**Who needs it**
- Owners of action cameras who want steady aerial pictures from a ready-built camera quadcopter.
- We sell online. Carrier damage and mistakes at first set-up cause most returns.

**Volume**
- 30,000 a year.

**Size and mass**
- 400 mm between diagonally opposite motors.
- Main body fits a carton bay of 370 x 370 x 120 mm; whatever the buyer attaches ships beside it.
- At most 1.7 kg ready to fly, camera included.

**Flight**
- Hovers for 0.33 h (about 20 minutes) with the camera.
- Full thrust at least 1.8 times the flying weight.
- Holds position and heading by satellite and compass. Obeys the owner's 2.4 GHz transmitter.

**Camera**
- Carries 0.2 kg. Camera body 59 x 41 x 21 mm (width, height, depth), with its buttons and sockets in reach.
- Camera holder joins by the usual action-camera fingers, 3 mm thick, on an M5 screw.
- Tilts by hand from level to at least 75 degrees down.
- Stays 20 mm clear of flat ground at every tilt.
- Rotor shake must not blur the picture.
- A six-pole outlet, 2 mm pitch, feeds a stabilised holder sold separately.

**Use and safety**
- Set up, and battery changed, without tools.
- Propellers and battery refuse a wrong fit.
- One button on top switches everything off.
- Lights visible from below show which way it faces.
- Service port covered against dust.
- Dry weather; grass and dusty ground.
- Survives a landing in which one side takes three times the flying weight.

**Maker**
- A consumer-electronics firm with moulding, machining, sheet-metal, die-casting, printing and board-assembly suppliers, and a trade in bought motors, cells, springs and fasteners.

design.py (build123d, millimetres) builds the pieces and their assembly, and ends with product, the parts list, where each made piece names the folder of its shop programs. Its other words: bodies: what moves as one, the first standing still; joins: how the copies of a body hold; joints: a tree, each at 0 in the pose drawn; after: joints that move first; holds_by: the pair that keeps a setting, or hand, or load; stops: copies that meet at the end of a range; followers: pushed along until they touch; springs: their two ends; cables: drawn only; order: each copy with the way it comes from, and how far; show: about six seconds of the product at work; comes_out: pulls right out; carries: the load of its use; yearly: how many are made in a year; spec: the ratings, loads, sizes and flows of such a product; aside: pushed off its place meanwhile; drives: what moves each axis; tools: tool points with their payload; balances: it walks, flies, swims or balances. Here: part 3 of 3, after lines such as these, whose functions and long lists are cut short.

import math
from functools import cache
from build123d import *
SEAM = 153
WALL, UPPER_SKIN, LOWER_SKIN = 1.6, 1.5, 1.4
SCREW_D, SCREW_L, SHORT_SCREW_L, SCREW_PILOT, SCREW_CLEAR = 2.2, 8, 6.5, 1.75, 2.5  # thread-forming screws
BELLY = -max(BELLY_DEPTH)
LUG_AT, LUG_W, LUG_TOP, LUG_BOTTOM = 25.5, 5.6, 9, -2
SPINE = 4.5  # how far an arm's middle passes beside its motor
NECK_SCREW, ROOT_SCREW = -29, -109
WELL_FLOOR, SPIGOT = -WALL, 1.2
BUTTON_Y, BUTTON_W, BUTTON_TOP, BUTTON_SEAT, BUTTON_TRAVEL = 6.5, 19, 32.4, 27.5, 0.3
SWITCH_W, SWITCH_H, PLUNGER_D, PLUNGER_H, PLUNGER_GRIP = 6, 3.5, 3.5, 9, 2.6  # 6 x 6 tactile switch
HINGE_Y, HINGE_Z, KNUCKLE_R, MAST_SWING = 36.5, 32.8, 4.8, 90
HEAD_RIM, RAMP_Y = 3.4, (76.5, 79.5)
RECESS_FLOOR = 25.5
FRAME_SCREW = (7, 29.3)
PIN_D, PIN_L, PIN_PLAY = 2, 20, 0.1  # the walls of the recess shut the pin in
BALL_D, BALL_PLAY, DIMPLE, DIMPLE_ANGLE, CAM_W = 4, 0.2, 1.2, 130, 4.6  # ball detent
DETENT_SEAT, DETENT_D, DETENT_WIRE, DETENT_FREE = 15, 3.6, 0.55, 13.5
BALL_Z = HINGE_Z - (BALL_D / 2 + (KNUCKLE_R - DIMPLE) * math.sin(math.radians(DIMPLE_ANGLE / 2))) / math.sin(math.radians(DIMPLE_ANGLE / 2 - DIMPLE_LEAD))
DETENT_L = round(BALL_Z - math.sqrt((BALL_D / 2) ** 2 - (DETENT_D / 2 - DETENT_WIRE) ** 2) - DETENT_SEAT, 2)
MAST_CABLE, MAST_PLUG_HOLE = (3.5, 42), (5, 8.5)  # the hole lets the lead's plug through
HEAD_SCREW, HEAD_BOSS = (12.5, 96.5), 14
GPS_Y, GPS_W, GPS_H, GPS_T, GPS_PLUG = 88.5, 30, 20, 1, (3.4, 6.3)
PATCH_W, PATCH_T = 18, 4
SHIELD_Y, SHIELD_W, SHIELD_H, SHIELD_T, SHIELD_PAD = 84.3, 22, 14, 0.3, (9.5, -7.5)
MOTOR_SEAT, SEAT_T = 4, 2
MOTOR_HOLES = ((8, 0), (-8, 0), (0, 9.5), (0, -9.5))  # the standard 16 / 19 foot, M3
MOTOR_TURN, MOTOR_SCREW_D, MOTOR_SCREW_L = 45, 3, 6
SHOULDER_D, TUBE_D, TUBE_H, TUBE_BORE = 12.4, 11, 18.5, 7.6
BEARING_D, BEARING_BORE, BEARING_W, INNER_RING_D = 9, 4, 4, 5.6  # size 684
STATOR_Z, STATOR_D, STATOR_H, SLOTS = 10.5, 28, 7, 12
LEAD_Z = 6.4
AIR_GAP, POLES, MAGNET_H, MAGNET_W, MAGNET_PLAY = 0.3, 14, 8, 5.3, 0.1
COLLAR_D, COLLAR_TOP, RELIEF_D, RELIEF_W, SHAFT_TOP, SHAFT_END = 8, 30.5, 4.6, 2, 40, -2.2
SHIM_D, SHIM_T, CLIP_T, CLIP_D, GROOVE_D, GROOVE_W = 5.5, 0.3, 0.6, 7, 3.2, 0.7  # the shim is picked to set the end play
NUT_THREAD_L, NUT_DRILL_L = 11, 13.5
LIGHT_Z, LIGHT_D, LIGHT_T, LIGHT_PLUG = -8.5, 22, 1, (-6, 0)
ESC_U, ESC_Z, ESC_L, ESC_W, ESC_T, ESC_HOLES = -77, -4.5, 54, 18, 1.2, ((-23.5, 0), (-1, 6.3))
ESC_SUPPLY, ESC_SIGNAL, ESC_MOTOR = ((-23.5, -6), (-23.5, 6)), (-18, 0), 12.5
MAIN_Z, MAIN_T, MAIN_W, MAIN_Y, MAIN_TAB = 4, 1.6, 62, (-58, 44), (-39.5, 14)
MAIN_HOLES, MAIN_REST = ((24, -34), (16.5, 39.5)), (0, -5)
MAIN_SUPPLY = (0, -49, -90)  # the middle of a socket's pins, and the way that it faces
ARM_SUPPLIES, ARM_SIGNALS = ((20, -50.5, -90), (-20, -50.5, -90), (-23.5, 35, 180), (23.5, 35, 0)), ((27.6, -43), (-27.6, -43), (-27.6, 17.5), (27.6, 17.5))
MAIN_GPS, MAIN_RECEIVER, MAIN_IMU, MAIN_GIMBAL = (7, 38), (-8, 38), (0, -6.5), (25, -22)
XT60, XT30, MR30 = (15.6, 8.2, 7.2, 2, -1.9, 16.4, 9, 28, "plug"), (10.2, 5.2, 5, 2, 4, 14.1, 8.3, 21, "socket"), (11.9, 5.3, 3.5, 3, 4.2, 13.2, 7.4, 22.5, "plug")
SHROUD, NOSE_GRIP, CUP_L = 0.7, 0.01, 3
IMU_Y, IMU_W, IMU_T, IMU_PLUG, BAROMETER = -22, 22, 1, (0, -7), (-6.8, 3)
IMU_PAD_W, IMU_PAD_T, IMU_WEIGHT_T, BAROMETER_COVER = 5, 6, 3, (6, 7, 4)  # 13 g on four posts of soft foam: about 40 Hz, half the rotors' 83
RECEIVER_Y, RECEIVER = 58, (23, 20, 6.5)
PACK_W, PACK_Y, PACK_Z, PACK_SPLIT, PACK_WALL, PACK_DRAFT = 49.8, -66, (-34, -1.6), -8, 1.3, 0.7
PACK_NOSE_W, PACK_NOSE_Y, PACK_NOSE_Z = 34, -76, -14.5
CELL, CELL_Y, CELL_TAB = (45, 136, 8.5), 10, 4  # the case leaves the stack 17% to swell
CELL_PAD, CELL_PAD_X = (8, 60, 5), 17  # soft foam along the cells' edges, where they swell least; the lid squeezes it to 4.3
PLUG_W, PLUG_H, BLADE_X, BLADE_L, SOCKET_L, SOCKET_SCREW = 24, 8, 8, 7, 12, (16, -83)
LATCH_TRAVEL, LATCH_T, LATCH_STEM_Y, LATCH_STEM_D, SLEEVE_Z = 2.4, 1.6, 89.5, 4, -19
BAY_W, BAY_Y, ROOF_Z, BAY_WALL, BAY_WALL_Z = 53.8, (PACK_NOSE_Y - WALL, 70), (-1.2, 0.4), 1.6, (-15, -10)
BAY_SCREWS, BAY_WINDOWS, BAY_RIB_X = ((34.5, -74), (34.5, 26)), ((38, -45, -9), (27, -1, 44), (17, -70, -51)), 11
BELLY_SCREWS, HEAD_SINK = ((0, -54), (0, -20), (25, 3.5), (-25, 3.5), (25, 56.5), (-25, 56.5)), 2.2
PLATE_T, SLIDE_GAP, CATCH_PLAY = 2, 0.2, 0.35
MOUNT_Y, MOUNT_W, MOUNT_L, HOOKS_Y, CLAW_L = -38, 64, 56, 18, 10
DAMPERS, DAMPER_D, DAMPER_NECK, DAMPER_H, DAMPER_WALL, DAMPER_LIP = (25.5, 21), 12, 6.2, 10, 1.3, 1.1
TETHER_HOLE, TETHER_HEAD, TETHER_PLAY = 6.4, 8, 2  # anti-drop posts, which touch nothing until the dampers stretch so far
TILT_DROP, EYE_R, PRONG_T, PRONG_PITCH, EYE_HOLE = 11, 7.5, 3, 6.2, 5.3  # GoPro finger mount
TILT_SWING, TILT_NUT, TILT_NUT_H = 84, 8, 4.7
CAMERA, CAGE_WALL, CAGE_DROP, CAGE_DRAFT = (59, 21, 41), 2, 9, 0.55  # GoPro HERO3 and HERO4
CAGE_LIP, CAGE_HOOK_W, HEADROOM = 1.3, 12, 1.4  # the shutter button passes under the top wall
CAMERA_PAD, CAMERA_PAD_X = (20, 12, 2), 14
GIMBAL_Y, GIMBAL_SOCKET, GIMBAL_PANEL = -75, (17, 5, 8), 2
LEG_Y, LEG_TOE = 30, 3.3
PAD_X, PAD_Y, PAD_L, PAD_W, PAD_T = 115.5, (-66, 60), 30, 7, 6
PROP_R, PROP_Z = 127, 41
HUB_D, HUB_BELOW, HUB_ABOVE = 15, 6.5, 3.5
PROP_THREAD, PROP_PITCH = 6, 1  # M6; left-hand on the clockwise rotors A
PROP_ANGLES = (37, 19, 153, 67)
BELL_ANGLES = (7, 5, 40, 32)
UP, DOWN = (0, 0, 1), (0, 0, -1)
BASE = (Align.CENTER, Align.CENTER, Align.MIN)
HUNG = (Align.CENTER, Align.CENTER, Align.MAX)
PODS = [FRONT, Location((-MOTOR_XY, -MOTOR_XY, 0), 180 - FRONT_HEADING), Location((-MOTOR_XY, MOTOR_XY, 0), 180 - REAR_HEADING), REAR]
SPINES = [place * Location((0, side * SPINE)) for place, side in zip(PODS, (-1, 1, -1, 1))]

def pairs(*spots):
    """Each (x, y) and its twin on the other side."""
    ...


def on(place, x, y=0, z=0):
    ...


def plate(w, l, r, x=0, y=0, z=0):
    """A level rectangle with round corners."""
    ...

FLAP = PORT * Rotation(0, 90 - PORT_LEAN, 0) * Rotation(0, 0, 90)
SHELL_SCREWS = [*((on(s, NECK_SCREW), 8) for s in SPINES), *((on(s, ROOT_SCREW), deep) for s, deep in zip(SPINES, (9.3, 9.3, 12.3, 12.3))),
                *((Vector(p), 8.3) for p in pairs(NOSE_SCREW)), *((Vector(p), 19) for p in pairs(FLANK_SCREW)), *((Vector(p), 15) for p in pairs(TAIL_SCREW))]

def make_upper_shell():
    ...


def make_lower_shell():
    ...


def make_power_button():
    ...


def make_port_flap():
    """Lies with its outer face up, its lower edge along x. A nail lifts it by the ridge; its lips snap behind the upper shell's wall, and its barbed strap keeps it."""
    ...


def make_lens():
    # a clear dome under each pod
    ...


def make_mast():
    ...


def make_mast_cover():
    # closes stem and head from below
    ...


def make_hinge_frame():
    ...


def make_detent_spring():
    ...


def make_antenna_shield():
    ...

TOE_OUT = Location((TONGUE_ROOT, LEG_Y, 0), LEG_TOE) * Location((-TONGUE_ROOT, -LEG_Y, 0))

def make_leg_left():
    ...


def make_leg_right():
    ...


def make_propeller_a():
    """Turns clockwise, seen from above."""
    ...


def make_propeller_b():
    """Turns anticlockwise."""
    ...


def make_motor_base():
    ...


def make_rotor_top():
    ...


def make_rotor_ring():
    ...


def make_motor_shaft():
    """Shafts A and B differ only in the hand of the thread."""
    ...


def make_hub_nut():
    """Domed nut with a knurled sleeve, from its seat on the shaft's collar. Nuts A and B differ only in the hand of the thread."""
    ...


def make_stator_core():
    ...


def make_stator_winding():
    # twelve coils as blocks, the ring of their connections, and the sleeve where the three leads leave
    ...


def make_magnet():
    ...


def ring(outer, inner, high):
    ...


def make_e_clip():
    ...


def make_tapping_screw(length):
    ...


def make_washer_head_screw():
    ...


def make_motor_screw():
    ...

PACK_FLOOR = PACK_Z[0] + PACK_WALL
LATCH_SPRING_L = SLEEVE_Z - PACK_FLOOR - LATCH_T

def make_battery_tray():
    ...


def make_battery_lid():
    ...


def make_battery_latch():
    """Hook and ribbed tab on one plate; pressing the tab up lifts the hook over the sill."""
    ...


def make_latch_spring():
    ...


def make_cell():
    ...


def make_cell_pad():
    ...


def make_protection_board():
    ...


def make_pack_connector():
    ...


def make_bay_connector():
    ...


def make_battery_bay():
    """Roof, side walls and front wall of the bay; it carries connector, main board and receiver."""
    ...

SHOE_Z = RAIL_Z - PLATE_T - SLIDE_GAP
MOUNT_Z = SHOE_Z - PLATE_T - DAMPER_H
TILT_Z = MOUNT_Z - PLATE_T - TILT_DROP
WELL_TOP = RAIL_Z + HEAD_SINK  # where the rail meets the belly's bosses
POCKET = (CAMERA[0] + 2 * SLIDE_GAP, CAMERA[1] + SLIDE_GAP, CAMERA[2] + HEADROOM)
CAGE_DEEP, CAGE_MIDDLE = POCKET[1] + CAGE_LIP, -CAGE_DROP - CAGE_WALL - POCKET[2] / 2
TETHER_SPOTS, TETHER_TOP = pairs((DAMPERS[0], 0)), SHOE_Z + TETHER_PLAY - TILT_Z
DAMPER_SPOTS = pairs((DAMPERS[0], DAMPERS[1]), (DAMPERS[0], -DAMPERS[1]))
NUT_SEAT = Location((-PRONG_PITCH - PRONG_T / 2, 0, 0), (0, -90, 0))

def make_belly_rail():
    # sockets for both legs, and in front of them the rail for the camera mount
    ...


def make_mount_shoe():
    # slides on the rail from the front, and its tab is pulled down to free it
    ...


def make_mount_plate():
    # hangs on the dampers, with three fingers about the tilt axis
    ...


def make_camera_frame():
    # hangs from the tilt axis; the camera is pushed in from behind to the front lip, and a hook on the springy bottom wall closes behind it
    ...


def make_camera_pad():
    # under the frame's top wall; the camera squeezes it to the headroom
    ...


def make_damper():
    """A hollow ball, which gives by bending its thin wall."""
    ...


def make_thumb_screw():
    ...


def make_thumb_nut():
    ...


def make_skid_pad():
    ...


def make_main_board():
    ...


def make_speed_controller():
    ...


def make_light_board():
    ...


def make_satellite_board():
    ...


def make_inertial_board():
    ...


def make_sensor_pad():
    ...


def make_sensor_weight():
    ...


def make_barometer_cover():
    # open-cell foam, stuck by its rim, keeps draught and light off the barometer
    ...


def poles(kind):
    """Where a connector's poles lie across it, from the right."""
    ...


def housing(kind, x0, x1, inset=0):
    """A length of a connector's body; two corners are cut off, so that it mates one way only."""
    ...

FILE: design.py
def make_socket(kind):
    """Lies on its board and faces +x, with its pins at the origin."""
    high, (back, mouth, foot, _, nose) = kind[1], kind[4:]
    with BuildPart() as socket:
        add(housing(kind, back, foot if nose == "socket" else mouth))
        add(housing(kind, foot, mouth, SHROUD - NOSE_GRIP * (nose == "socket")), mode=Mode.ADD if nose == "socket" else Mode.SUBTRACT)
        if back > 0:
            with Locations(*((-0.8, y, 0) for y in poles(kind))):
                Box(1.6, 1.6, high / 2 + 0.8, align=(Align.MIN, Align.CENTER, Align.MIN))
                with Locations((0, 0, high / 2)):
                    Box(back + 1, 1.6, 1.6, align=(Align.MIN, Align.CENTER, Align.CENTER))
    return socket.part


def make_plug(kind):
    """As it sits in its socket; its solder cups are sleeved."""
    high, pitch, (mouth, foot, end, nose) = kind[1], kind[2], kind[5:]
    with BuildPart() as plug:
        add(housing(kind, mouth if nose == "plug" else foot, end - CUP_L))
        with BuildSketch(Plane.YZ.offset(end - CUP_L)):
            with Locations(*((y, high / 2) for y in poles(kind))):
                Circle(0.35 * pitch)
        extrude(amount=CUP_L)
        add(housing(kind, foot, mouth, SHROUD - NOSE_GRIP * (nose == "plug")), mode=Mode.ADD if nose == "plug" else Mode.SUBTRACT)
    return plug.part


def make_patch_antenna():
    with BuildPart() as patch:
        extrude(plate(PATCH_W, PATCH_W, 1.5), amount=PATCH_T)
    return patch.part


def make_receiver():
    with BuildPart() as receiver:
        extrude(plate(*RECEIVER[:2], 1.5), amount=RECEIVER[2])
        chamfer(receiver.edges().group_by(Axis.Z)[-1], 0.6)
        # its two wire aerials
        with Locations((0, 6, RECEIVER[2] - 2)):
            Cylinder(0.55, RECEIVER[0] + 36, rotation=(0, 90, 0))
    return receiver.part


def make_switch_body():
    with BuildPart() as switch:
        Box(SWITCH_W, SWITCH_W, SWITCH_H, align=BASE)
        with Locations((0, 0, SWITCH_H)):
            Hole(PLUNGER_D / 2 + 0.05, 2 + BUTTON_TRAVEL)
    return switch.part


def make_switch_plunger():
    with BuildPart() as plunger:
        with Locations((0, 0, SWITCH_H - 2)):
            Cylinder(PLUNGER_D / 2, PLUNGER_H - SWITCH_H + 2, align=BASE)
    return plunger.part


def make_gimbal_socket():
    w, l, high = GIMBAL_SOCKET
    with BuildPart() as socket:
        Box(w, l, high, align=BASE)
        Box(w + 2.4, l + 2.4, 1, align=HUNG)
        extrude(plate(w - 5, l - 1.8, 0, z=-1), amount=6, mode=Mode.SUBTRACT)
        # a springy ear at each end
        with Locations(*((x, y, GIMBAL_PANEL - 0.4) for x, y in pairs((w / 2, 0)))):
            Box(3, l, high - GIMBAL_PANEL - 0.6, align=BASE, mode=Mode.SUBTRACT)
        with BuildSketch(Plane.XZ):
            Polygon((w / 2 - 0.6, high - 1), (w / 2, GIMBAL_PANEL + 0.15), (w / 2 + 0.6, GIMBAL_PANEL + 0.15), (w / 2, high - 1), align=None)
            mirror(about=Plane.YZ)
        extrude(amount=l / 2 - 0.5, both=True)
        with Locations((0, 0, 5)):
            with GridLocations(2, 1, 6, 1):
                Box(0.5, 0.5, 4, align=HUNG)
    return socket.part


def make_hinge_pin():
    with BuildPart() as pin:
        Cylinder(PIN_D / 2, PIN_L, align=BASE)
        chamfer(pin.edges().filter_by(GeomType.CIRCLE), 0.2)
    return pin.part


def make_detent_ball():
    with BuildPart() as ball:
        Sphere(BALL_D / 2)
    return ball.part


# Places
AIRFRAME = Location((0, 0, SEAM))
FLIP = Rotation(180, 0, 0)
ROTORS = ("front left", "front right", "rear right", "rear left")
MOTORS = [AIRFRAME * p * Location((0, 0, MOTOR_SEAT), MOTOR_TURN) for p in PODS]
STATORS = [AIRFRAME * p * Location((0, 0, MOTOR_SEAT)) for p in PODS]
BELLS = [Location(m.position, angle) for m, angle in zip(MOTORS, BELL_ANGLES)]
PROPS = [Location(p.position + (0, 0, SEAM + PROP_Z), angle) for p, angle in zip(PODS, PROP_ANGLES)]
ESCS = [AIRFRAME * s * Location((ESC_U, 0, ESC_Z)) for s in SPINES]
LIGHTS = [AIRFRAME * p * Location((0, 0, LIGHT_Z + LIGHT_T)) * FLIP for p in PODS]
MAIN = AIRFRAME * Location((0, 0, MAIN_Z))
SWITCH = MAIN * Location((0, BUTTON_Y, MAIN_T))
IMU = MAIN * Location((0, IMU_Y, MAIN_T + IMU_PAD_T + IMU_WEIGHT_T))
SUPPLY_SOCKET, *ARM_SOCKETS = (MAIN * Location((x, y, MAIN_T), turn) for x, y, turn in (MAIN_SUPPLY, *ARM_SUPPLIES))
MOTOR_SOCKETS = [e * Location((ESC_MOTOR, 0, ESC_T)) for e in ESCS]
GPS = AIRFRAME * Location((0, GPS_Y, HEAD_RIM + GPS_H / 2), (90, 0, 0))
TILT = AIRFRAME * Location((0, MOUNT_Y, TILT_Z))
PAD_SPOTS = [on(TOE_OUT, PAD_X, y) for y in PAD_Y]

# thread-forming screws by what they hold
SCREWS = {
    "rail": [AIRFRAME * Location((*p, WELL_TOP - PLATE_T)) * FLIP for p in BELLY_SCREWS],
    "connector": [AIRFRAME * Location((*p, PACK_SPLIT)) * FLIP for p in pairs(SOCKET_SCREW)],
    "bay": [AIRFRAME * Location((*p, ROOF_Z[1])) for p in pairs(*BAY_SCREWS)],
    "hinge frame": [AIRFRAME * Location((*p, RECESS_FLOOR - WALL)) * FLIP for p in pairs(FRAME_SCREW)],
    "shells": [AIRFRAME * Location((p.X, p.Y, WELL_FLOOR)) * FLIP for p, _ in SHELL_SCREWS] + [AIRFRAME * p * Location((LUG_AT, 0, LUG_BOTTOM)) * FLIP for p in PODS],
}
SHORT_SCREWS = {
    "main board": [MAIN * Location((*p, MAIN_T)) for p in pairs(*MAIN_HOLES)],
    "controllers": [e * Location((*p, ESC_T)) for e in ESCS for p in ESC_HOLES],
    "lights": [light * FLIP for light in LIGHTS],
    "mast cover": [AIRFRAME * Location((*p, HEAD_BOSS - 1.3)) * FLIP for p in pairs(HEAD_SCREW)],
}


def screws(job):
    name, jobs = ("Tapping screw", SCREWS) if job in SCREWS else ("Short tapping screw", SHORT_SCREWS)
    first = sum(len(jobs[j]) for j in list(jobs)[:list(jobs).index(job)])
    return [f"{name}-{first + k + 1}" for k in range(len(jobs[job]))]


def copies(name, k, each):
    return [f"{name}-{each * k + i + 1}" for i in range(each)]


def handed(name, k):
    """Rotors A are on one diagonal, rotors B on the other."""
    return f"{name} {'AB'[k % 2]}-{k // 2 + 1}"


def lead(d, colour, *corners, on_mast=None):
    """A lead along straight runs, with the widest bends that they leave room for; from the corner on_mast on, it moves with the mast."""
    spots = [Vector(c) + AIRFRAME.position for c in corners]
    runs = [b - a for a, b in zip(spots, spots[1:])]
    turns = [0, *(math.tan(math.radians(a.get_angle(b)) / 2) for a, b in zip(runs, runs[1:])), 0]
    radii = [run.length / (a + b) for run, a, b in zip(runs, turns, turns[1:])]
    stations = [(0, spots[0], runs[0])]
    for k in range(1, len(runs)):
        reach = turns[k] * min(radii[k - 1], radii[k])
        stations += [(k, spots[k] + run.normalized() * way * reach, run) for way, run in ((-1, runs[k - 1]), (1, runs[k]))]
    stations.append((len(runs), spots[-1], runs[-1]))
    stations = [s for s, after in zip(stations, stations[1:]) if (after[1] - s[1]).length > 1] + stations[-1:]
    return {"d": d, "finish": f"{colour} rubber",
            "through": [["mast" if on_mast and k >= on_mast else "airframe", [round(v, 2) for v in at], [round(v, 3) for v in run.normalized()]] for k, at, run in stations]}


def loom(across, *corners, **more):
    """Supply, signal and return side by side, across that way; a list gives one way for each corner."""
    ways = across if isinstance(across, list) else [across] * len(corners)
    return [lead(CORE_D, colour, *(Vector(c) + Vector(way) * k * CORE_D for c, way in zip(corners, ways)), **more) for k, colour in zip((-1, 0, 1), ("red", "white", "black"))]


def from_plug(kind, socket, beyond):
    """For each pole, where its lead leaves the plug, and a spot straight on from there."""
    return [[on(socket, kind[7] + run, y, kind[1] / 2) - AIRFRAME.position for run in (0, beyond)] for y in poles(kind)]


def inside(x, y, z):
    return on(AIRFRAME, x, y, z)


if __name__ == "__main__":
    screw, short_screw = make_tapping_screw(SCREW_L), make_tapping_screw(SHORT_SCREW_L)
    magnet, inner, outer = make_magnet(), ring(INNER_RING_D, BEARING_BORE, BEARING_W), ring(BEARING_D, INNER_RING_D + 0.03, BEARING_W)
    base, core, winding, top, rotor_ring, shaft = make_motor_base(), make_stator_core(), make_stator_winding(), make_rotor_top(), make_rotor_ring(), make_motor_shaft()
    shim, clip, motor_screw, nut, prop_a, prop_b = ring(SHIM_D, BEARING_BORE + 0.05, SHIM_T), make_e_clip(), make_motor_screw(), make_hub_nut(), make_propeller_a(), make_propeller_b()
    controller, light, lens, pad, cell, damper = make_speed_controller(), make_light_board(), make_lens(), make_skid_pad(), make_cell(), make_damper()
    sensor_pad, cell_pad, tether_screw = make_sensor_pad(), make_cell_pad(), make_washer_head_screw()
    arm_socket, arm_plug, motor_socket, motor_plug = make_socket(XT30), make_plug(XT30), make_socket(MR30), make_plug(MR30)
    assembly = Compound(children=[
        AIRFRAME * make_lower_shell(),  # Lower shell-1
        AIRFRAME * make_upper_shell(),  # Upper shell-1
        AIRFRAME * make_belly_rail(),  # Belly rail-1
        AIRFRAME * make_battery_bay(),  # Battery bay-1
        AIRFRAME * make_bay_connector(),  # Bay connector-1
        AIRFRAME * Location((0, GIMBAL_Y, BELLY)) * make_gimbal_socket(),  # Gimbal socket-1
        AIRFRAME * FLAP * make_port_flap(),  # Port flap-1
        Location() * make_leg_left(),  # Left leg-1
        Location() * make_leg_right(),  # Right leg-1
        *[Location((side * p.X, p.Y, 0), side * LEG_TOE) * pad for side in (1, -1) for p in PAD_SPOTS],  # Skid pad
        *[place * screw for places in SCREWS.values() for place in places],  # Tapping screw
        *[place * short_screw for places in SHORT_SCREWS.values() for place in places],  # Short tapping screw
        MAIN * make_main_board(),  # Main board-1
        SWITCH * make_switch_body(),  # Power switch-1
        SWITCH * make_switch_plunger(),  # Switch plunger-1
        AIRFRAME * Location((0, BUTTON_Y, 0)) * make_power_button(),  # Power button-1
        SUPPLY_SOCKET * make_socket(XT60),  # Supply socket-1
        SUPPLY_SOCKET * make_plug(XT60),  # Supply plug-1
        *[place * arm_socket for place in ARM_SOCKETS],  # Arm socket
        *[place * arm_plug for place in ARM_SOCKETS],  # Arm plug
        *[MAIN * Location((0, IMU_Y, MAIN_T)) * place * sensor_pad for place in GridLocations(IMU_W - IMU_PAD_W, IMU_W - IMU_PAD_W, 2, 2)],  # Sensor pad
        IMU * Location((0, 0, -IMU_WEIGHT_T)) * make_sensor_weight(),  # Sensor weight-1
        IMU * make_inertial_board(),  # Inertial board-1
        IMU * Location((*BAROMETER, IMU_T)) * make_barometer_cover(),  # Barometer cover-1
        AIRFRAME * Location((0, RECEIVER_Y, ROOF_Z[1])) * make_receiver(),  # Receiver-1
        *[place * controller for place in ESCS],  # Speed controller
        *[place * motor_socket for place in MOTOR_SOCKETS],  # Motor socket
        *[place * motor_plug for place in MOTOR_SOCKETS],  # Motor plug
        *[place * light for place in LIGHTS],  # Light board
        *[AIRFRAME * place * lens for place in PODS],  # Lens
        *[place * base for place in MOTORS],  # Motor base
        *[place * core for place in STATORS],  # Stator core
        *[place * winding for place in STATORS],  # Stator winding
        *[place * Location((0, 0, z)) * outer for place in MOTORS for z in (0, TUBE_H - BEARING_W)],  # Bearing outer ring
        *[place * Location((0, 0, z)) * inner for place in MOTORS for z in (0, TUBE_H - BEARING_W)],  # Bearing inner ring
        *[place * Location((*p, -SEAT_T)) * FLIP * motor_screw for place in MOTORS for p in MOTOR_HOLES],  # Motor screw
        *[place * top for place in BELLS],  # Rotor top
        *[place * rotor_ring for place in BELLS],  # Rotor ring
        *[place * Rotation(0, 0, k * 360 / POLES) * magnet for place in BELLS for k in range(POLES)],  # Magnet
        *[place * shaft for place in BELLS[0::2]],  # Shaft A
        *[place * shaft for place in BELLS[1::2]],  # Shaft B
        *[place * Location((0, 0, -SHIM_T)) * shim for place in MOTORS],  # Shim
        *[Location(place.position - (0, 0, SHIM_T + CLIP_T)) * clip for place in MOTORS],  # E-clip
        *[place * prop_a for place in PROPS[0::2]],  # Propeller A
        *[place * prop_b for place in PROPS[1::2]],  # Propeller B
        *[place * Location((0, 0, -HUB_BELOW)) * nut for place in PROPS[0::2]],  # Hub nut A
        *[place * Location((0, 0, -HUB_BELOW)) * nut for place in PROPS[1::2]],  # Hub nut B
        AIRFRAME * make_mast(),  # Mast-1
        AIRFRAME * make_mast_cover(),  # Mast cover-1
        GPS * make_satellite_board(),  # Satellite board-1
        GPS * FLIP * make_patch_antenna(),  # Patch antenna-1
        AIRFRAME * Location((0, SHIELD_Y, HEAD_RIM + SHIELD_H / 2), (90, 0, 0)) * make_antenna_shield(),  # Antenna shield-1
        AIRFRAME * make_hinge_frame(),  # Hinge frame-1
        AIRFRAME * Location((-PIN_L / 2, HINGE_Y, HINGE_Z), (0, 90, 0)) * make_hinge_pin(),  # Hinge pin-1
        AIRFRAME * Location((0, HINGE_Y, BALL_Z)) * make_detent_ball(),  # Detent ball-1
        AIRFRAME * Location((0, HINGE_Y, DETENT_SEAT)) * make_detent_spring(),  # Detent spring-1
        AIRFRAME * make_battery_tray(),  # Battery tray-1
        AIRFRAME * make_battery_lid(),  # Battery lid-1
        *[AIRFRAME * Location((0, CELL_Y, PACK_FLOOR + k * CELL[2])) * cell for k in range(3)],  # Cell
        *[AIRFRAME * Location((*p, PACK_FLOOR + 3 * CELL[2])) * cell_pad for p in pairs((CELL_PAD_X, CELL_Y))],  # Cell pad
        AIRFRAME * make_protection_board(),  # Protection board-1
        AIRFRAME * make_pack_connector(),  # Pack connector-1
        AIRFRAME * make_battery_latch(),  # Battery latch-1
        AIRFRAME * Location((0, LATCH_STEM_Y, PACK_FLOOR + LATCH_T)) * make_latch_spring(),  # Latch spring-1
        AIRFRAME * Location((0, MOUNT_Y, SHOE_Z)) * make_mount_shoe(),  # Mount shoe-1
        *[AIRFRAME * Location((x, MOUNT_Y + y, MOUNT_Z + DAMPER_H / 2)) * damper for x, y in DAMPER_SPOTS],  # Damper
        TILT * make_mount_plate(),  # Mount plate-1
        TILT * make_camera_frame(),  # Camera frame-1
        TILT * Location((CAMERA_PAD_X, CAGE_LIP / 2, CAGE_MIDDLE + POCKET[2] / 2 + POCKET[1] / 2 * math.tan(math.radians(CAGE_DRAFT))), (180 + CAGE_DRAFT, 0, 0)) * make_camera_pad(),  # Camera pad-1
        *[TILT * Location((*p, TETHER_TOP)) * tether_screw for p in TETHER_SPOTS],  # Anti-drop screw
        TILT * Location((PRONG_PITCH + PRONG_T / 2, 0, 0), (0, 90, 0)) * make_thumb_screw(),  # Thumb screw-1
        TILT * NUT_SEAT * make_thumb_nut(),  # Thumb nut-1
    ])


def made(name, material, finish, **more):
    return name, {"folder": name.lower().replace(" ", "_"), "material": material, "finish": finish, **more}


def thread(male, d, pitch, a, b):
    return {"male": male, "d": d, "pitch": pitch, "from": list(a), "to": list(b)}


def motor_steps(k):
    # the shaft is pressed through the upper bearing while a sleeve backs its inner ring from below; then the lower bearing goes on, pushed on both rings
    n = k + 1
    return [{"group": f"rotor {n}", "steps": [{"put": [f"Rotor top-{n}"]}, {"put": [f"Rotor ring-{n}"], "from": DOWN, "travel": 10}, {"put": copies("Magnet", k, POLES), "from": DOWN, "travel": 15},
                                              {"put": [handed("Shaft", k)], "from": UP, "travel": 40}]},
            {"group": f"motor {n}", "steps": [{"put": [f"Motor base-{n}"]},
                                              {"put": [f"Bearing outer ring-{2 * k + 2}", f"Bearing inner ring-{2 * k + 2}"], "from": UP, "travel": 10},
                                              {"put": [f"Stator core-{n}", f"Stator winding-{n}"], "from": UP, "travel": 20}, {"put": [f"@rotor {n}"], "from": UP, "travel": 30},
                                              {"put": [f"Bearing outer ring-{2 * k + 1}", f"Bearing inner ring-{2 * k + 1}"], "from": DOWN, "travel": 10},
                                              {"put": [f"Shim-{n}"], "from": DOWN, "travel": 5}, {"put": [f"E-clip-{n}"], "from": [-1, 0, 0], "travel": 20}]},
            {"group": f"controller {n}", "steps": [{"put": [f"Speed controller-{n}"]}, {"put": [f"Motor socket-{n}"], "from": UP, "travel": 10}]},
            {"group": f"light {n}", "steps": [{"put": [f"Lens-{n}"]}, {"put": [f"Light board-{n}"], "from": UP, "travel": 15}, {"put": [screws("lights")[k]], "from": UP, "travel": 15}]},
            {"group": f"propeller {n}", "steps": [{"put": [handed("Hub nut", k)]}, {"put": [handed("Propeller", k)], "from": DOWN, "travel": 20}]}]


def plugging(plug, kind, socket):
    """The plug comes down in front of its socket and is pushed in."""
    return {"put": [plug], "path": [list(on(socket, kind[5] - kind[6] + 0.5) - socket.position), [0, 0, 30]]}


SHELL, WHITE = "#e6e2d3 plastic", "#f4f4f2 plastic"
STATOR = "wound stator 2807, 12 slots, 820 rpm/V, 11.4 V 12 A"
SWITCH_NAME = "tactile switch 6 x 6 x 9, 12 V 50 mA"
SHAFT_THREAD = [thread(True, PROP_THREAD, PROP_PITCH, (0, 0, SHAFT_TOP), (0, 0, COLLAR_TOP + RELIEF_W))]
NUT_THREAD = [thread(False, PROP_THREAD, PROP_PITCH, (0, 0, 0), (0, 0, NUT_THREAD_L))]

MAIN_TOP, ESC_TOP, PLUG_TOP, CORE_D = MAIN_Z + MAIN_T, ESC_Z + ESC_T, 2.9, 0.8
# front and rear arm: the corners of the thin leads between their socket and the arm's root, for the signal lead and for the light's
SIGNAL_WAYS = (((27.6, -44.5, 16), (27.8, -62, 9.4), (32.6, -78, 5.2)), ((27.6, 16, 17), (30, 42, 15), (47, 53, 8)))
LIGHT_WAYS = (((27.6, -41.5, 15), (33, -48, 12), (32.6, -64, 3.6), (36.4, -75, 3.8)), ((27.6, 19, 14), (32, 40, 13), (47, 50, 8)))


def arm_leads(k):
    # supply, signal and light from the main board into that arm, and the phases from the motor to its speed controller
    side, motor = math.copysign(1, PODS[k].position.X), SPINE * (-1) ** k
    signal, light = ([Vector(side * x, y, z) for x, y, z in ways[k // 2]] for ways in (SIGNAL_WAYS, LIGHT_WAYS))

    def arm(u, v, z):
        return on(SPINES[k], u, v, z)

    def socket(way):
        return Vector(way[0].X, way[0].Y, MAIN_TOP + PLUG_TOP)

    leads = [lead(2, colour, *run, arm(ROOT_SCREW - 8, v, -1), arm(ROOT_SCREW + 3, 1.1 * v, ESC_TOP + 2), arm(ESC_U + u, v, ESC_TOP + 1))
             for colour, run, (u, v) in zip(("red", "black"), from_plug(XT30, ARM_SOCKETS[k], 6), ESC_SUPPLY)]
    u, v = ESC_U + ESC_SIGNAL[0], ESC_SIGNAL[1]
    leads.append(lead(1.6, "white", socket(signal), *signal, arm(ROOT_SCREW, 0.85 * motor, 5), arm(u, v, 5), arm(u, v, ESC_TOP + PLUG_TOP)))
    way = [socket(light), *light, arm(ROOT_SCREW, 1.6 * motor, 5), arm(ESC_U - 8, motor, 4), arm(ESC_U + 12, -1.2 * motor, 4), arm(NECK_SCREW - 11, -1.4 * motor, 4), arm(NECK_SCREW + 3, -1.2 * motor, 1),
           arm(-20, 0.8 * motor, 0), arm(LIGHT_PLUG[0], motor, -0.2), arm(LIGHT_PLUG[0], motor, LIGHT_Z + LIGHT_T + PLUG_TOP)]
    leads.extend(loom([(side, 0, 0)] * 3 + [(arm(0, 1, 0) - arm(0, 0, 0)) * (-1) ** k] * (len(way) - 3), *way))
    for colour, run, v in zip(("black", "yellow", "red"), from_plug(MR30, MOTOR_SOCKETS[k], 2.3), poles(MR30)):
        beside, height = motor + v / 2, MOTOR_SEAT + LEAD_Z
        leads.append(lead(1.6, colour, *run, arm(NECK_SCREW - 2, beside + motor / 5, 2.8), arm(-22, beside, 2.8), arm(-16.4, beside, height), arm(-STATOR_D / 2, beside, height)))
    return leads


def jumper(start, end, top):
    """A loom that stands in two upright sockets."""
    return loom((1, 0, 0), start, (*start[:2], top), (*end[:2], top), end)


# Supply. The battery gives 11.4 V, 15 A in a hover and 48 A at the peak, through its protection board, the blade connector, two 2.5 mm2 leads and an XT60 plug to the main board.
#   There the master switch cuts all that follows. The power button works it: off, the aircraft draws 6 microamperes, and a press of three seconds cuts the drives even if the flight controller hangs.
#   11.4 V, 12 A, fused at 15 A, to each speed controller by an XT30 plug and two 0.75 mm2 leads; its six transistors drive the motor's three phases through an MR30 plug,
#   and it senses the rotor by their voltage: no brake, no encoder. Its signal lead brings ground, throttle and the direction strap: open for the rotors A, grounded for the rotors B.
#   Over the throttle's wire it reports the motor's current, which the flight controller limits.
#   11.4 V, fused at 2 A, to the gimbal socket.
#   5 V, 1 A from the main board's converter for the buzzer and, fused at 0.2 A each, for the pods' lights, whose leads share the signal leads' plugs.
#   3.3 V, 0.5 A from that, or from the service port, for flight controller, inertial board, receiver and satellite board, each on a lead of its own.
#   The satellite board's compass chip has an accelerometer, which tells the flight controller before the start whether the mast is up.
#   The thin leads' plugs differ in their poles (arms 6, mast 7, inertial board 5, receiver 3), so none fits another kind's socket; a TVS array guards the service port.
#   In flight the transmitter's stop button stops the motors through the receiver. The battery's nose is stepped, so it meets the contacts one way only.
#   Bay connector, speed controllers and motors get their leads and plugs on the bench; nothing is soldered in the airframe.
CABLES = [
    *(lead(3, colour, (x, PACK_NOSE_Y - SOCKET_L, PACK_SPLIT), (x, turn.Y, PACK_SPLIT), turn, end) for colour, x, (end, turn) in zip(("red", "black"), (-6, 6), from_plug(XT60, SUPPLY_SOCKET, 20))),
    *(cable for k in range(4) for cable in arm_leads(k)),
    *jumper((*MAIN_IMU, MAIN_TOP + PLUG_TOP), (IMU_PLUG[0], IMU_Y + IMU_PLUG[1], MAIN_TOP + IMU_PAD_T + IMU_WEIGHT_T + IMU_T + PLUG_TOP), 23.5),
    *jumper((*MAIN_RECEIVER, MAIN_TOP + PLUG_TOP), (MAIN_RECEIVER[0], RECEIVER_Y - 7, ROOF_Z[1] + RECEIVER[2]), 15),
    lead(2.2, "black", (0, GIMBAL_Y, BELLY + GIMBAL_SOCKET[2]), (0, GIMBAL_Y, -21), (0, -98, -21), (0, -98, 10), (0, -62, 20), (*MAIN_GIMBAL, 20), (*MAIN_GIMBAL, MAIN_TOP + 4.2)),
    # a loop under the deck gives slack for the mast's swing, and for plugging in with the upper shell lifted
    *loom((1, 0, 0), (*MAIN_GPS, MAIN_TOP + PLUG_TOP), (*MAIN_GPS, 12.5), (MAIN_GPS[0], 70, 11), (MAST_CABLE[0] + 1, 70, 20), (MAST_CABLE[0], MAST_CABLE[1] + 1.5, 20), (MAST_CABLE[0], MAST_CABLE[1] - 1, 33),
         (MAST_CABLE[0], RAMP_Y[0] - 4, 30), (GPS_PLUG[0], GPS_Y - GPS_T - 1.5, 26), (GPS_PLUG[0], GPS_Y - GPS_T - 1.5, HEAD_RIM + GPS_H - 2), on_mast=6),
    # the shield's wire to the satellite board's ground
    {"d": CORE_D, "finish": "copper", "through": [["mast", list(on(GPS, *SHIELD_PAD, z)), [0, 1, 0]] for z in (GPS_Y - SHIELD_Y, GPS_T)]},
]

product = {
    "name": "Camera quadcopter, 400 mm",
    "yearly": 30000,
    "balances": True,
    "pieces": dict([
        *(made(n, "PC-ABS", SHELL) for n in ("Lower shell", "Upper shell", "Belly rail", "Power button", "Mast", "Mast cover", "Hinge frame")),
        *(made(n, "PA6-GF30", SHELL) for n in ("Left leg", "Right leg")),
        *(made(n, "PC-ABS V0", WHITE) for n in ("Battery bay", "Battery tray", "Battery lid", "Battery latch")),
        *(made(n, "PC-ABS", WHITE) for n in ("Mount shoe", "Mount plate", "Camera frame")),
        *(made(n, "PA6-GF30", WHITE) for n in ("Propeller A", "Propeller B")),
        *(made(n, "FR4", "green plastic") for n in ("Speed controller", "Light board", "Satellite board", "Inertial board")),
        *(made(n, "stainless steel 420", "stainless steel", threads=SHAFT_THREAD) for n in ("Shaft A", "Shaft B")),
        *(made(n, "aluminium 6061-T6", "aluminium", threads=NUT_THREAD) for n in ("Hub nut A", "Hub nut B")),
        *(made(n, "foam", "black foam") for n in ("Sensor pad", "Cell pad", "Barometer cover", "Camera pad")),
        *(made(n, "stainless steel 304", "stainless steel") for n in ("Detent spring", "Latch spring")),
        made("Main board", "FR4", "black plastic"), made("Port flap", "TPE", SHELL), made("Lens", "PC", "clear"), made("Skid pad", "rubber EPDM", "black rubber"), made("Antenna shield", "copper", "copper"),
        made("Motor base", "aluminium 6061-T6", "black anodised aluminium"), made("Rotor top", "aluminium 6061-T6", "#d9741f anodised aluminium"), made("Rotor ring", "mild steel S235", "black paint"),
        made("Sensor weight", "steel DC01", "zinc steel"),
        ("Tapping screw", {"bought": f"TAPPING {SCREW_D}x{SCREW_L}"}), ("Short tapping screw", {"bought": f"TAPPING {SCREW_D}x{SHORT_SCREW_L}"}),
        ("Anti-drop screw", {"bought": f"washer head thread-forming screw {SCREW_D} x {SCREW_L}, head {TETHER_HEAD}", "material": "case-hardening steel 16MnCr5", "finish": "zinc steel", "grams": 0.5,
                             "threads": [thread(True, SCREW_D, -0.8, (0, 0, 0), (0, 0, -SCREW_L))]}),
        ("Motor screw", {"bought": f"flanged button head screw ISO 7380-2 M{MOTOR_SCREW_D} x {MOTOR_SCREW_L} with locking patch", "material": "bolt steel 23MnB4", "finish": "blackened steel", "grams": 0.6,
                         "threads": [thread(True, MOTOR_SCREW_D, 0.5, (0, 0, 0), (0, 0, -MOTOR_SCREW_L))]}),
        ("Bearing outer ring", {"bought": "BEARING 684"}), ("Bearing inner ring", {"bought": "BEARING 684"}), ("E-clip", {"bought": f"DIN6799 {GROOVE_D}"}),
        ("Hinge pin", {"bought": f"ISO2338 {PIN_D}x{PIN_L}"}), ("Detent ball", {"bought": f"BALL {BALL_D}"}), ("Thumb nut", {"bought": "ISO4032 M5"}),
        ("Shim", {"bought": "shim washer 4 x 5.5 x 0.3", "material": "stainless steel", "finish": "stainless steel", "grams": 0.03}),
        ("Stator core", {"bought": STATOR, "material": "electrical steel", "finish": "dark grey paint", "grams": 15}),
        ("Stator winding", {"bought": STATOR, "material": "copper", "finish": "copper", "grams": 12}),
        ("Magnet", {"bought": "neodymium arc magnet N45SH, 5.3 x 8 x 1.7", "material": "neodymium", "finish": "nickel", "grams": 0.53}),
        ("Cell", {"bought": "high-voltage lithium polymer pouch cell 3.8 V 6400 mAh 10 C peak", "material": "lithium polymer", "finish": "aluminium", "grams": 118}),
        ("Protection board", {"bought": "3S high-voltage lithium protection and balance board 60 A with thermistor", "material": "FR4", "finish": "green plastic", "grams": 7}),
        ("Pack connector", {"bought": "flanged blade battery receptacle, 2 + 4 poles, 60 A", "material": "PA6", "finish": "black plastic", "grams": 5}),
        ("Bay connector", {"bought": "blade battery plug, 2 + 4 poles, 60 A", "material": "PA6", "finish": "black plastic", "grams": 6}),
        *((name, {"bought": bought, "material": "PA6", "finish": "yellow plastic", "grams": grams}) for name, bought, grams in (
            ("Supply socket", "keyed board connector XT60PW-M, 2 poles, 30 A, 60 A peak", 4), ("Supply plug", "keyed cable connector XT60-F, 2 poles, 30 A, 60 A peak", 3.4),
            ("Arm socket", "keyed board connector XT30PW-F, 2 poles, 15 A", 1.2), ("Arm plug", "keyed cable connector XT30U-M, 2 poles, 15 A", 1),
            ("Motor socket", "keyed board connector MR30PW-M, 3 poles, 15 A", 1.7), ("Motor plug", "keyed cable connector MR30-F, 3 poles, 15 A", 1.4))),
        ("Gimbal socket", {"bought": "keyed snap-in panel socket, 6 poles, 2 mm pitch, 3 A", "material": "PA6", "finish": "black plastic", "grams": 1}),
        ("Receiver", {"bought": "2.4 GHz DSMX serial receiver 3.3 V 30 mA", "material": "ABS", "finish": "dark grey plastic", "grams": 4}),
        ("Patch antenna", {"bought": "ceramic GNSS patch antenna 18 x 18 x 4", "material": "ceramic", "finish": "#c9a98a plastic", "grams": 6}),
        ("Power switch", {"bought": SWITCH_NAME, "material": "PA6", "finish": "black plastic", "grams": 0.3}),
        ("Switch plunger", {"bought": SWITCH_NAME, "material": "PA6", "finish": "black plastic", "grams": 0.1}),
        ("Damper", {"bought": "hollow gimbal damping ball 12 mm, 30 Shore A, 1 N/mm", "material": "silicone", "finish": "grey rubber", "grams": 0.75}),
        ("Thumb screw", {"bought": "action camera thumb screw M5 x 21", "material": "stainless steel", "finish": "black plastic", "grams": 8, "threads": [thread(True, 5, 0.8, (0, 0, 0), (0, 0, -21))]}),
    ]),
    "bodies": {
        "airframe": ["Lower shell-1"],
        **{f"{name} rotor": [f"Rotor top-{k + 1}", f"Rotor ring-{k + 1}", *copies("Magnet", k, POLES), handed("Shaft", k), *copies("Bearing inner ring", k, 2), f"Shim-{k + 1}", f"E-clip-{k + 1}",
                             handed("Propeller", k), handed("Hub nut", k)] for k, name in enumerate(ROTORS)},
        "mast": ["Mast-1", "Mast cover-1", "Satellite board-1", "Patch antenna-1", "Antenna shield-1", *screws("mast cover")],
        "detent": ["Detent ball-1"],
        "button": ["Power button-1", "Switch plunger-1"],
        "battery": ["Battery tray-1", "Battery lid-1", *copies("Cell", 0, 3), *copies("Cell pad", 0, 2), "Protection board-1", "Pack connector-1", "Latch spring-1"],
        "latch": ["Battery latch-1"],
        "camera frame": ["Camera frame-1", "Camera pad-1"],
        "thumb screw": ["Thumb screw-1"],
    },
    "joins": [
        *(join for k in range(4) for join in (
            [f"Stator core-{k + 1}", f"Motor base-{k + 1}", "glue"], [f"Rotor ring-{k + 1}", f"Rotor top-{k + 1}", "glue"], [handed("Shaft", k), f"Rotor top-{k + 1}", "press"],
            [handed("Propeller", k), handed("Hub nut", k), "overmould"], [f"Lens-{k + 1}", "Lower shell-1", "snap"], [f"Skid pad-{k + 1}", ("Left leg-1", "Right leg-1")[k // 2], "glue"],
            [f"Arm socket-{k + 1}", "Main board-1", "solder"], [f"Arm plug-{k + 1}", f"Arm socket-{k + 1}", "press"],
            [f"Motor socket-{k + 1}", f"Speed controller-{k + 1}", "solder"], [f"Motor plug-{k + 1}", f"Motor socket-{k + 1}", "press"],
            [f"Sensor pad-{k + 1}", "Main board-1", "glue"], ["Sensor weight-1", f"Sensor pad-{k + 1}", "glue"],
            *([m, f"Rotor ring-{k + 1}", "glue"] for m in copies("Magnet", k, POLES)), *([b, f"Motor base-{k + 1}", "press"] for b in copies("Bearing outer ring", k, 2)),
            *([b, handed("Shaft", k), "press"] for b in copies("Bearing inner ring", k, 2)))),
        ["Left leg-1", "Belly rail-1", "snap"], ["Right leg-1", "Belly rail-1", "snap"], ["Mount shoe-1", "Belly rail-1", "snap"], ["Port flap-1", "Upper shell-1", "snap"],
        *([d, piece, "snap"] for d in copies("Damper", 0, 4) for piece in ("Mount shoe-1", "Mount plate-1")),
        ["Mount plate-1", "Thumb nut-1", "overmould"], ["Gimbal socket-1", "Lower shell-1", "snap"], ["Power button-1", "Switch plunger-1", "press"],
        ["Power switch-1", "Main board-1", "solder"], ["Patch antenna-1", "Satellite board-1", "solder"], ["Supply socket-1", "Main board-1", "solder"], ["Supply plug-1", "Supply socket-1", "press"],
        ["Inertial board-1", "Sensor weight-1", "glue"], ["Barometer cover-1", "Inertial board-1", "glue"], ["Receiver-1", "Battery bay-1", "glue"], ["Camera pad-1", "Camera frame-1", "glue"],
        ["Satellite board-1", "Mast cover-1", "glue"], ["Antenna shield-1", "Mast cover-1", "glue"],
        ["Battery lid-1", "Battery tray-1", "weld"], ["Cell-1", "Battery tray-1", "glue"], ["Cell-2", "Cell-1", "glue"], ["Cell-3", "Cell-2", "glue"], *([p, "Cell-3", "glue"] for p in copies("Cell pad", 0, 2)),
        *([c, "Protection board-1", "solder"] for c in (*copies("Cell", 0, 3), "Pack connector-1")),
    ],
    "joints": [
        *({"name": f"{name} rotor", "type": "hinge", "on": "airframe", "moves": f"{name} rotor", "at": list(m.position), "axis": UP} for name, m in zip(ROTORS, MOTORS)),
        {"name": "mast", "type": "hinge", "on": "airframe", "moves": "mast", "at": list(inside(0, HINGE_Y, HINGE_Z)), "axis": [1, 0, 0], "range": [0, MAST_SWING], "holds_by": ["Detent ball-1", "Mast-1"]},
        {"name": "detent", "type": "slide", "on": "airframe", "moves": "detent", "at": list(inside(0, HINGE_Y, BALL_Z)), "axis": UP, "range": [-1, 0]},
        {"name": "button", "type": "slide", "on": "airframe", "moves": "button", "at": list(inside(0, BUTTON_Y, BUTTON_SEAT)), "axis": DOWN, "range": [0, BUTTON_TRAVEL], "holds_by": ["Switch plunger-1", "Power switch-1"]},
        {"name": "battery", "type": "slide", "on": "airframe", "moves": "battery", "at": list(inside(0, 0, PACK_SPLIT)), "axis": [0, 1, 0], "range": [0, 180], "comes_out": True, "after": {"latch": LATCH_TRAVEL},
         "holds_by": ["Battery latch-1", "Lower shell-1"]},
        {"name": "latch", "type": "slide", "on": "battery", "moves": "latch", "at": list(inside(0, LATCH_STEM_Y, SLEEVE_Z)), "axis": UP, "range": [0, LATCH_TRAVEL]},
        {"name": "camera tilt", "type": "hinge", "on": "airframe", "moves": "camera frame", "at": list(TILT.position), "axis": [1, 0, 0], "range": [-TILT_SWING, TILT_SWING],
         "after": {"thumb screw": 180}, "holds_by": ["Mount plate-1", "Camera frame-1"]},  # the thumb screw squeezes their five fingers together
        {"name": "thumb screw", "type": "screw", "on": "airframe", "moves": "thumb screw", "at": list(TILT.position), "axis": [1, 0, 0], "pitch": 0.8, "range": [0, 2700], "comes_out": True},
    ],
    "stops": [
        {"joint": "mast", "at": 0, "between": ["Mast cover-1", "Upper shell-1"]}, {"joint": "mast", "at": MAST_SWING, "between": ["Mast-1", "Hinge frame-1"]},
        {"joint": "button", "at": BUTTON_TRAVEL, "between": ["Switch plunger-1", "Power switch-1"]},
        {"joint": "battery", "at": 0, "between": ["Battery lid-1", "Battery bay-1"]},
        {"joint": "latch", "at": 0, "between": ["Battery latch-1", "Battery tray-1"]}, {"joint": "latch", "at": LATCH_TRAVEL, "between": ["Battery latch-1", "Battery lid-1"]},
        *({"joint": "camera tilt", "at": way * TILT_SWING, "between": ["Camera frame-1", "Mount plate-1"]} for way in (1, -1)),
    ],
    "followers": [{"joint": "detent", "between": ["Detent ball-1", "Mast-1"], "toward": 1}],
    "springs": [{"copy": "Detent spring-1", "from": ["airframe", list(inside(0, HINGE_Y, DETENT_SEAT))], "to": ["detent", list(inside(0, HINGE_Y, DETENT_SEAT + DETENT_L))]},
                {"copy": "Latch spring-1", "from": ["battery", list(inside(0, LATCH_STEM_Y, SLEEVE_Z))], "to": ["latch", list(inside(0, LATCH_STEM_Y, SLEEVE_Z - LATCH_SPRING_L))]}],
    # 820 rpm/V gives 0.0116 N m an ampere: 7 A for good, 12 A at the peak. A hover with the payload takes 0.06 N m at 5,000 rpm;
    # the peak gives 8 N of thrust at 7,500 rpm in still air, and 8,000 rpm in a climb
    "drives": [{"joint": f"{name} rotor", "by": [f"Stator core-{k + 1}", copies("Magnet", k, POLES)[0]], "rated": 0.08, "peak": 0.14, "speed": 48000, "brake": False} for k, name in enumerate(ROTORS)],
    "tools": [{"on": "Camera frame-1", "at": list(on(TILT, 0, 0, -CAGE_DROP - CAGE_WALL - CAMERA[2] / 2)), "payload_kg": 0.2}],
    "carries": [{"on": ["Camera frame-1"], "newtons": 2}],
    "cables": CABLES,
    "order": [
        *(step for k in range(4) for step in motor_steps(k)),
        {"group": "bay", "steps": [{"put": ["Battery bay-1"]}, {"put": ["Bay connector-1"], "from": DOWN, "travel": 40}, {"put": screws("connector"), "from": DOWN, "travel": 40}]},
        {"group": "main board", "steps": [{"put": ["Main board-1"]},
                                          *({"put": put, "from": UP, "travel": 10} for put in (["Power switch-1", "Switch plunger-1"], ["Supply socket-1", *copies("Arm socket", 0, 4)], copies("Sensor pad", 0, 4),
                                                                                               ["Sensor weight-1"], ["Inertial board-1"], ["Barometer cover-1"]))]},
        {"group": "aerial", "steps": [{"put": ["Satellite board-1"]}, {"put": ["Patch antenna-1"], "from": [0, 1, 0], "travel": 10}]},
        {"group": "mast cover", "steps": [{"put": ["Mast cover-1"]}, {"put": ["@aerial"], "from": UP, "travel": 30}, {"put": ["Antenna shield-1"], "from": UP, "travel": 30}]},

        {"group": "mast", "steps": [{"put": ["Mast-1"]}, {"put": ["@mast cover"], "from": DOWN, "travel": 35}, {"put": screws("mast cover"), "from": DOWN, "travel": 15},
                                    {"put": ["Hinge frame-1"], "from": [0, -1, 0], "travel": 25}, {"put": ["Hinge pin-1"], "from": [1, 0, 0], "travel": 25}]},
        {"group": "top", "steps": [{"put": ["Upper shell-1"]}, {"put": ["Detent spring-1"], "from": UP, "travel": 30}, {"put": ["Detent ball-1"], "from": UP, "travel": 20},
                                   {"put": ["@mast"], "from": UP, "travel": 45}, {"put": screws("hinge frame"), "from": DOWN, "travel": 35}]},
        *({"group": leg.lower(), "steps": [{"put": [f"{leg}-1"]}, {"put": copies("Skid pad", k, 2), "from": DOWN, "travel": 10}]} for k, leg in enumerate(("Left leg", "Right leg"))),
        {"group": "mount", "steps": [{"put": ["Thumb nut-1"]}, {"put": ["Mount plate-1"], "from": [1, 0, 0], "travel": 60}, {"put": copies("Damper", 0, 4), "from": UP, "travel": 10},
                                     {"put": ["Mount shoe-1"], "from": UP, "travel": 20}, {"put": copies("Anti-drop screw", 0, 2), "from": UP, "travel": 15},
                                     {"put": ["Camera frame-1"], "from": DOWN, "travel": 20}, {"put": ["Camera pad-1"], "path": [[0, 0, -3], [0, 30, 0]]}, {"put": ["Thumb screw-1"], "from": [1, 0, 0], "travel": 50}]},
        {"group": "cells", "steps": [{"put": ["Cell-1"]}, *({"put": put, "from": UP, "travel": 15} for put in (["Cell-2"], ["Cell-3"], copies("Cell pad", 0, 2))),
                                     *({"put": [c], "from": [0, -1, 0], "travel": 15} for c in ("Protection board-1", "Pack connector-1"))]},
        {"group": "battery", "steps": [{"put": ["Battery tray-1"]}, *({"put": [c], "from": UP, "travel": 45} for c in ("@cells", "Battery latch-1", "Latch spring-1", "Battery lid-1"))]},
        {"group": "aircraft", "steps": [
            {"put": ["Lower shell-1"]},
            {"put": ["Gimbal socket-1"], "from": DOWN, "travel": 15},
            *({"put": put, "from": UP, "travel": 55} for put in (["@bay"], screws("bay"), ["@main board"], screws("main board"), ["Receiver-1"], *([f"@controller {n}"] for n in (1, 2, 3, 4)), screws("controllers"))),
            *({"put": [f"@motor {n}"], "from": UP, "travel": 20} for n in (1, 2, 3, 4)),
            {"put": copies("Motor screw", 0, 16), "from": DOWN, "travel": 25},
            plugging("Supply plug-1", XT60, SUPPLY_SOCKET),
            *(plugging(f"Arm plug-{k + 1}", XT30, ARM_SOCKETS[k]) for k in range(4)),
            *(plugging(f"Motor plug-{k + 1}", MR30, MOTOR_SOCKETS[k]) for k in range(4)),
            *({"put": [f"@light {n}"], "from": DOWN, "travel": 20} for n in (1, 2, 3, 4)),
            {"put": ["Power button-1"], "from": UP, "travel": 15},
            {"put": ["@top"], "from": UP, "travel": 55},
            {"put": screws("shells"), "from": DOWN, "travel": 45},
            {"put": ["Port flap-1"], "from": list(on(FLAP, 0, 0, 1) - FLAP.position), "travel": 15},
            {"put": ["Belly rail-1"], "from": DOWN, "travel": 15},
            {"put": screws("rail"), "from": DOWN, "travel": 25},
            {"put": ["@left leg"], "from": [1, 0, 0], "travel": 45},
            {"put": ["@right leg"], "from": [-1, 0, 0], "travel": 45},
            {"put": ["@mount"], "from": [0, -1, 0], "travel": 70},
            *({"put": [f"@propeller {n}"], "from": UP, "travel": 20} for n in (1, 2, 3, 4)),
        ]},
        {"put": ["@battery"]},
        {"put": ["@aircraft"], "from": [0, -1, 0], "travel": 185, "aside": {"Battery latch-1": [0, 0, LATCH_TRAVEL]}},
    ],
    "show": [
        {"move": {"mast": MAST_SWING}, "seconds": 1.2},
        {"move": {"button": BUTTON_TRAVEL}, "seconds": 0.2},
        {"move": {"button": 0}, "light": True, "seconds": 0.2},
        {"move": {"thumb screw": 180}, "seconds": 0.2},
        {"move": {"camera tilt": 30}, "seconds": 0.5},
        {"move": {"thumb screw": 0}, "seconds": 0.2},
        {"move": {f"{name} rotor": (-1, 1)[k % 2] * 360 for k, name in enumerate(ROTORS)}, "seconds": 1.2, "steady": True},
        {"move": {f"{name} rotor": (-1, 1)[k % 2] * 2880 for k, name in enumerate(ROTORS)}, "seconds": 3, "steady": True},
    ],
    "spec": {"grams": 1310, "volts": 11.4, "watts": 175, "run_hours": 0.33,
             "loads": [{"on": f"Motor base-{k + 1}", "newtons": 8, "way": UP, "at": list(m.position)} for k, m in enumerate(MOTORS)]},
}
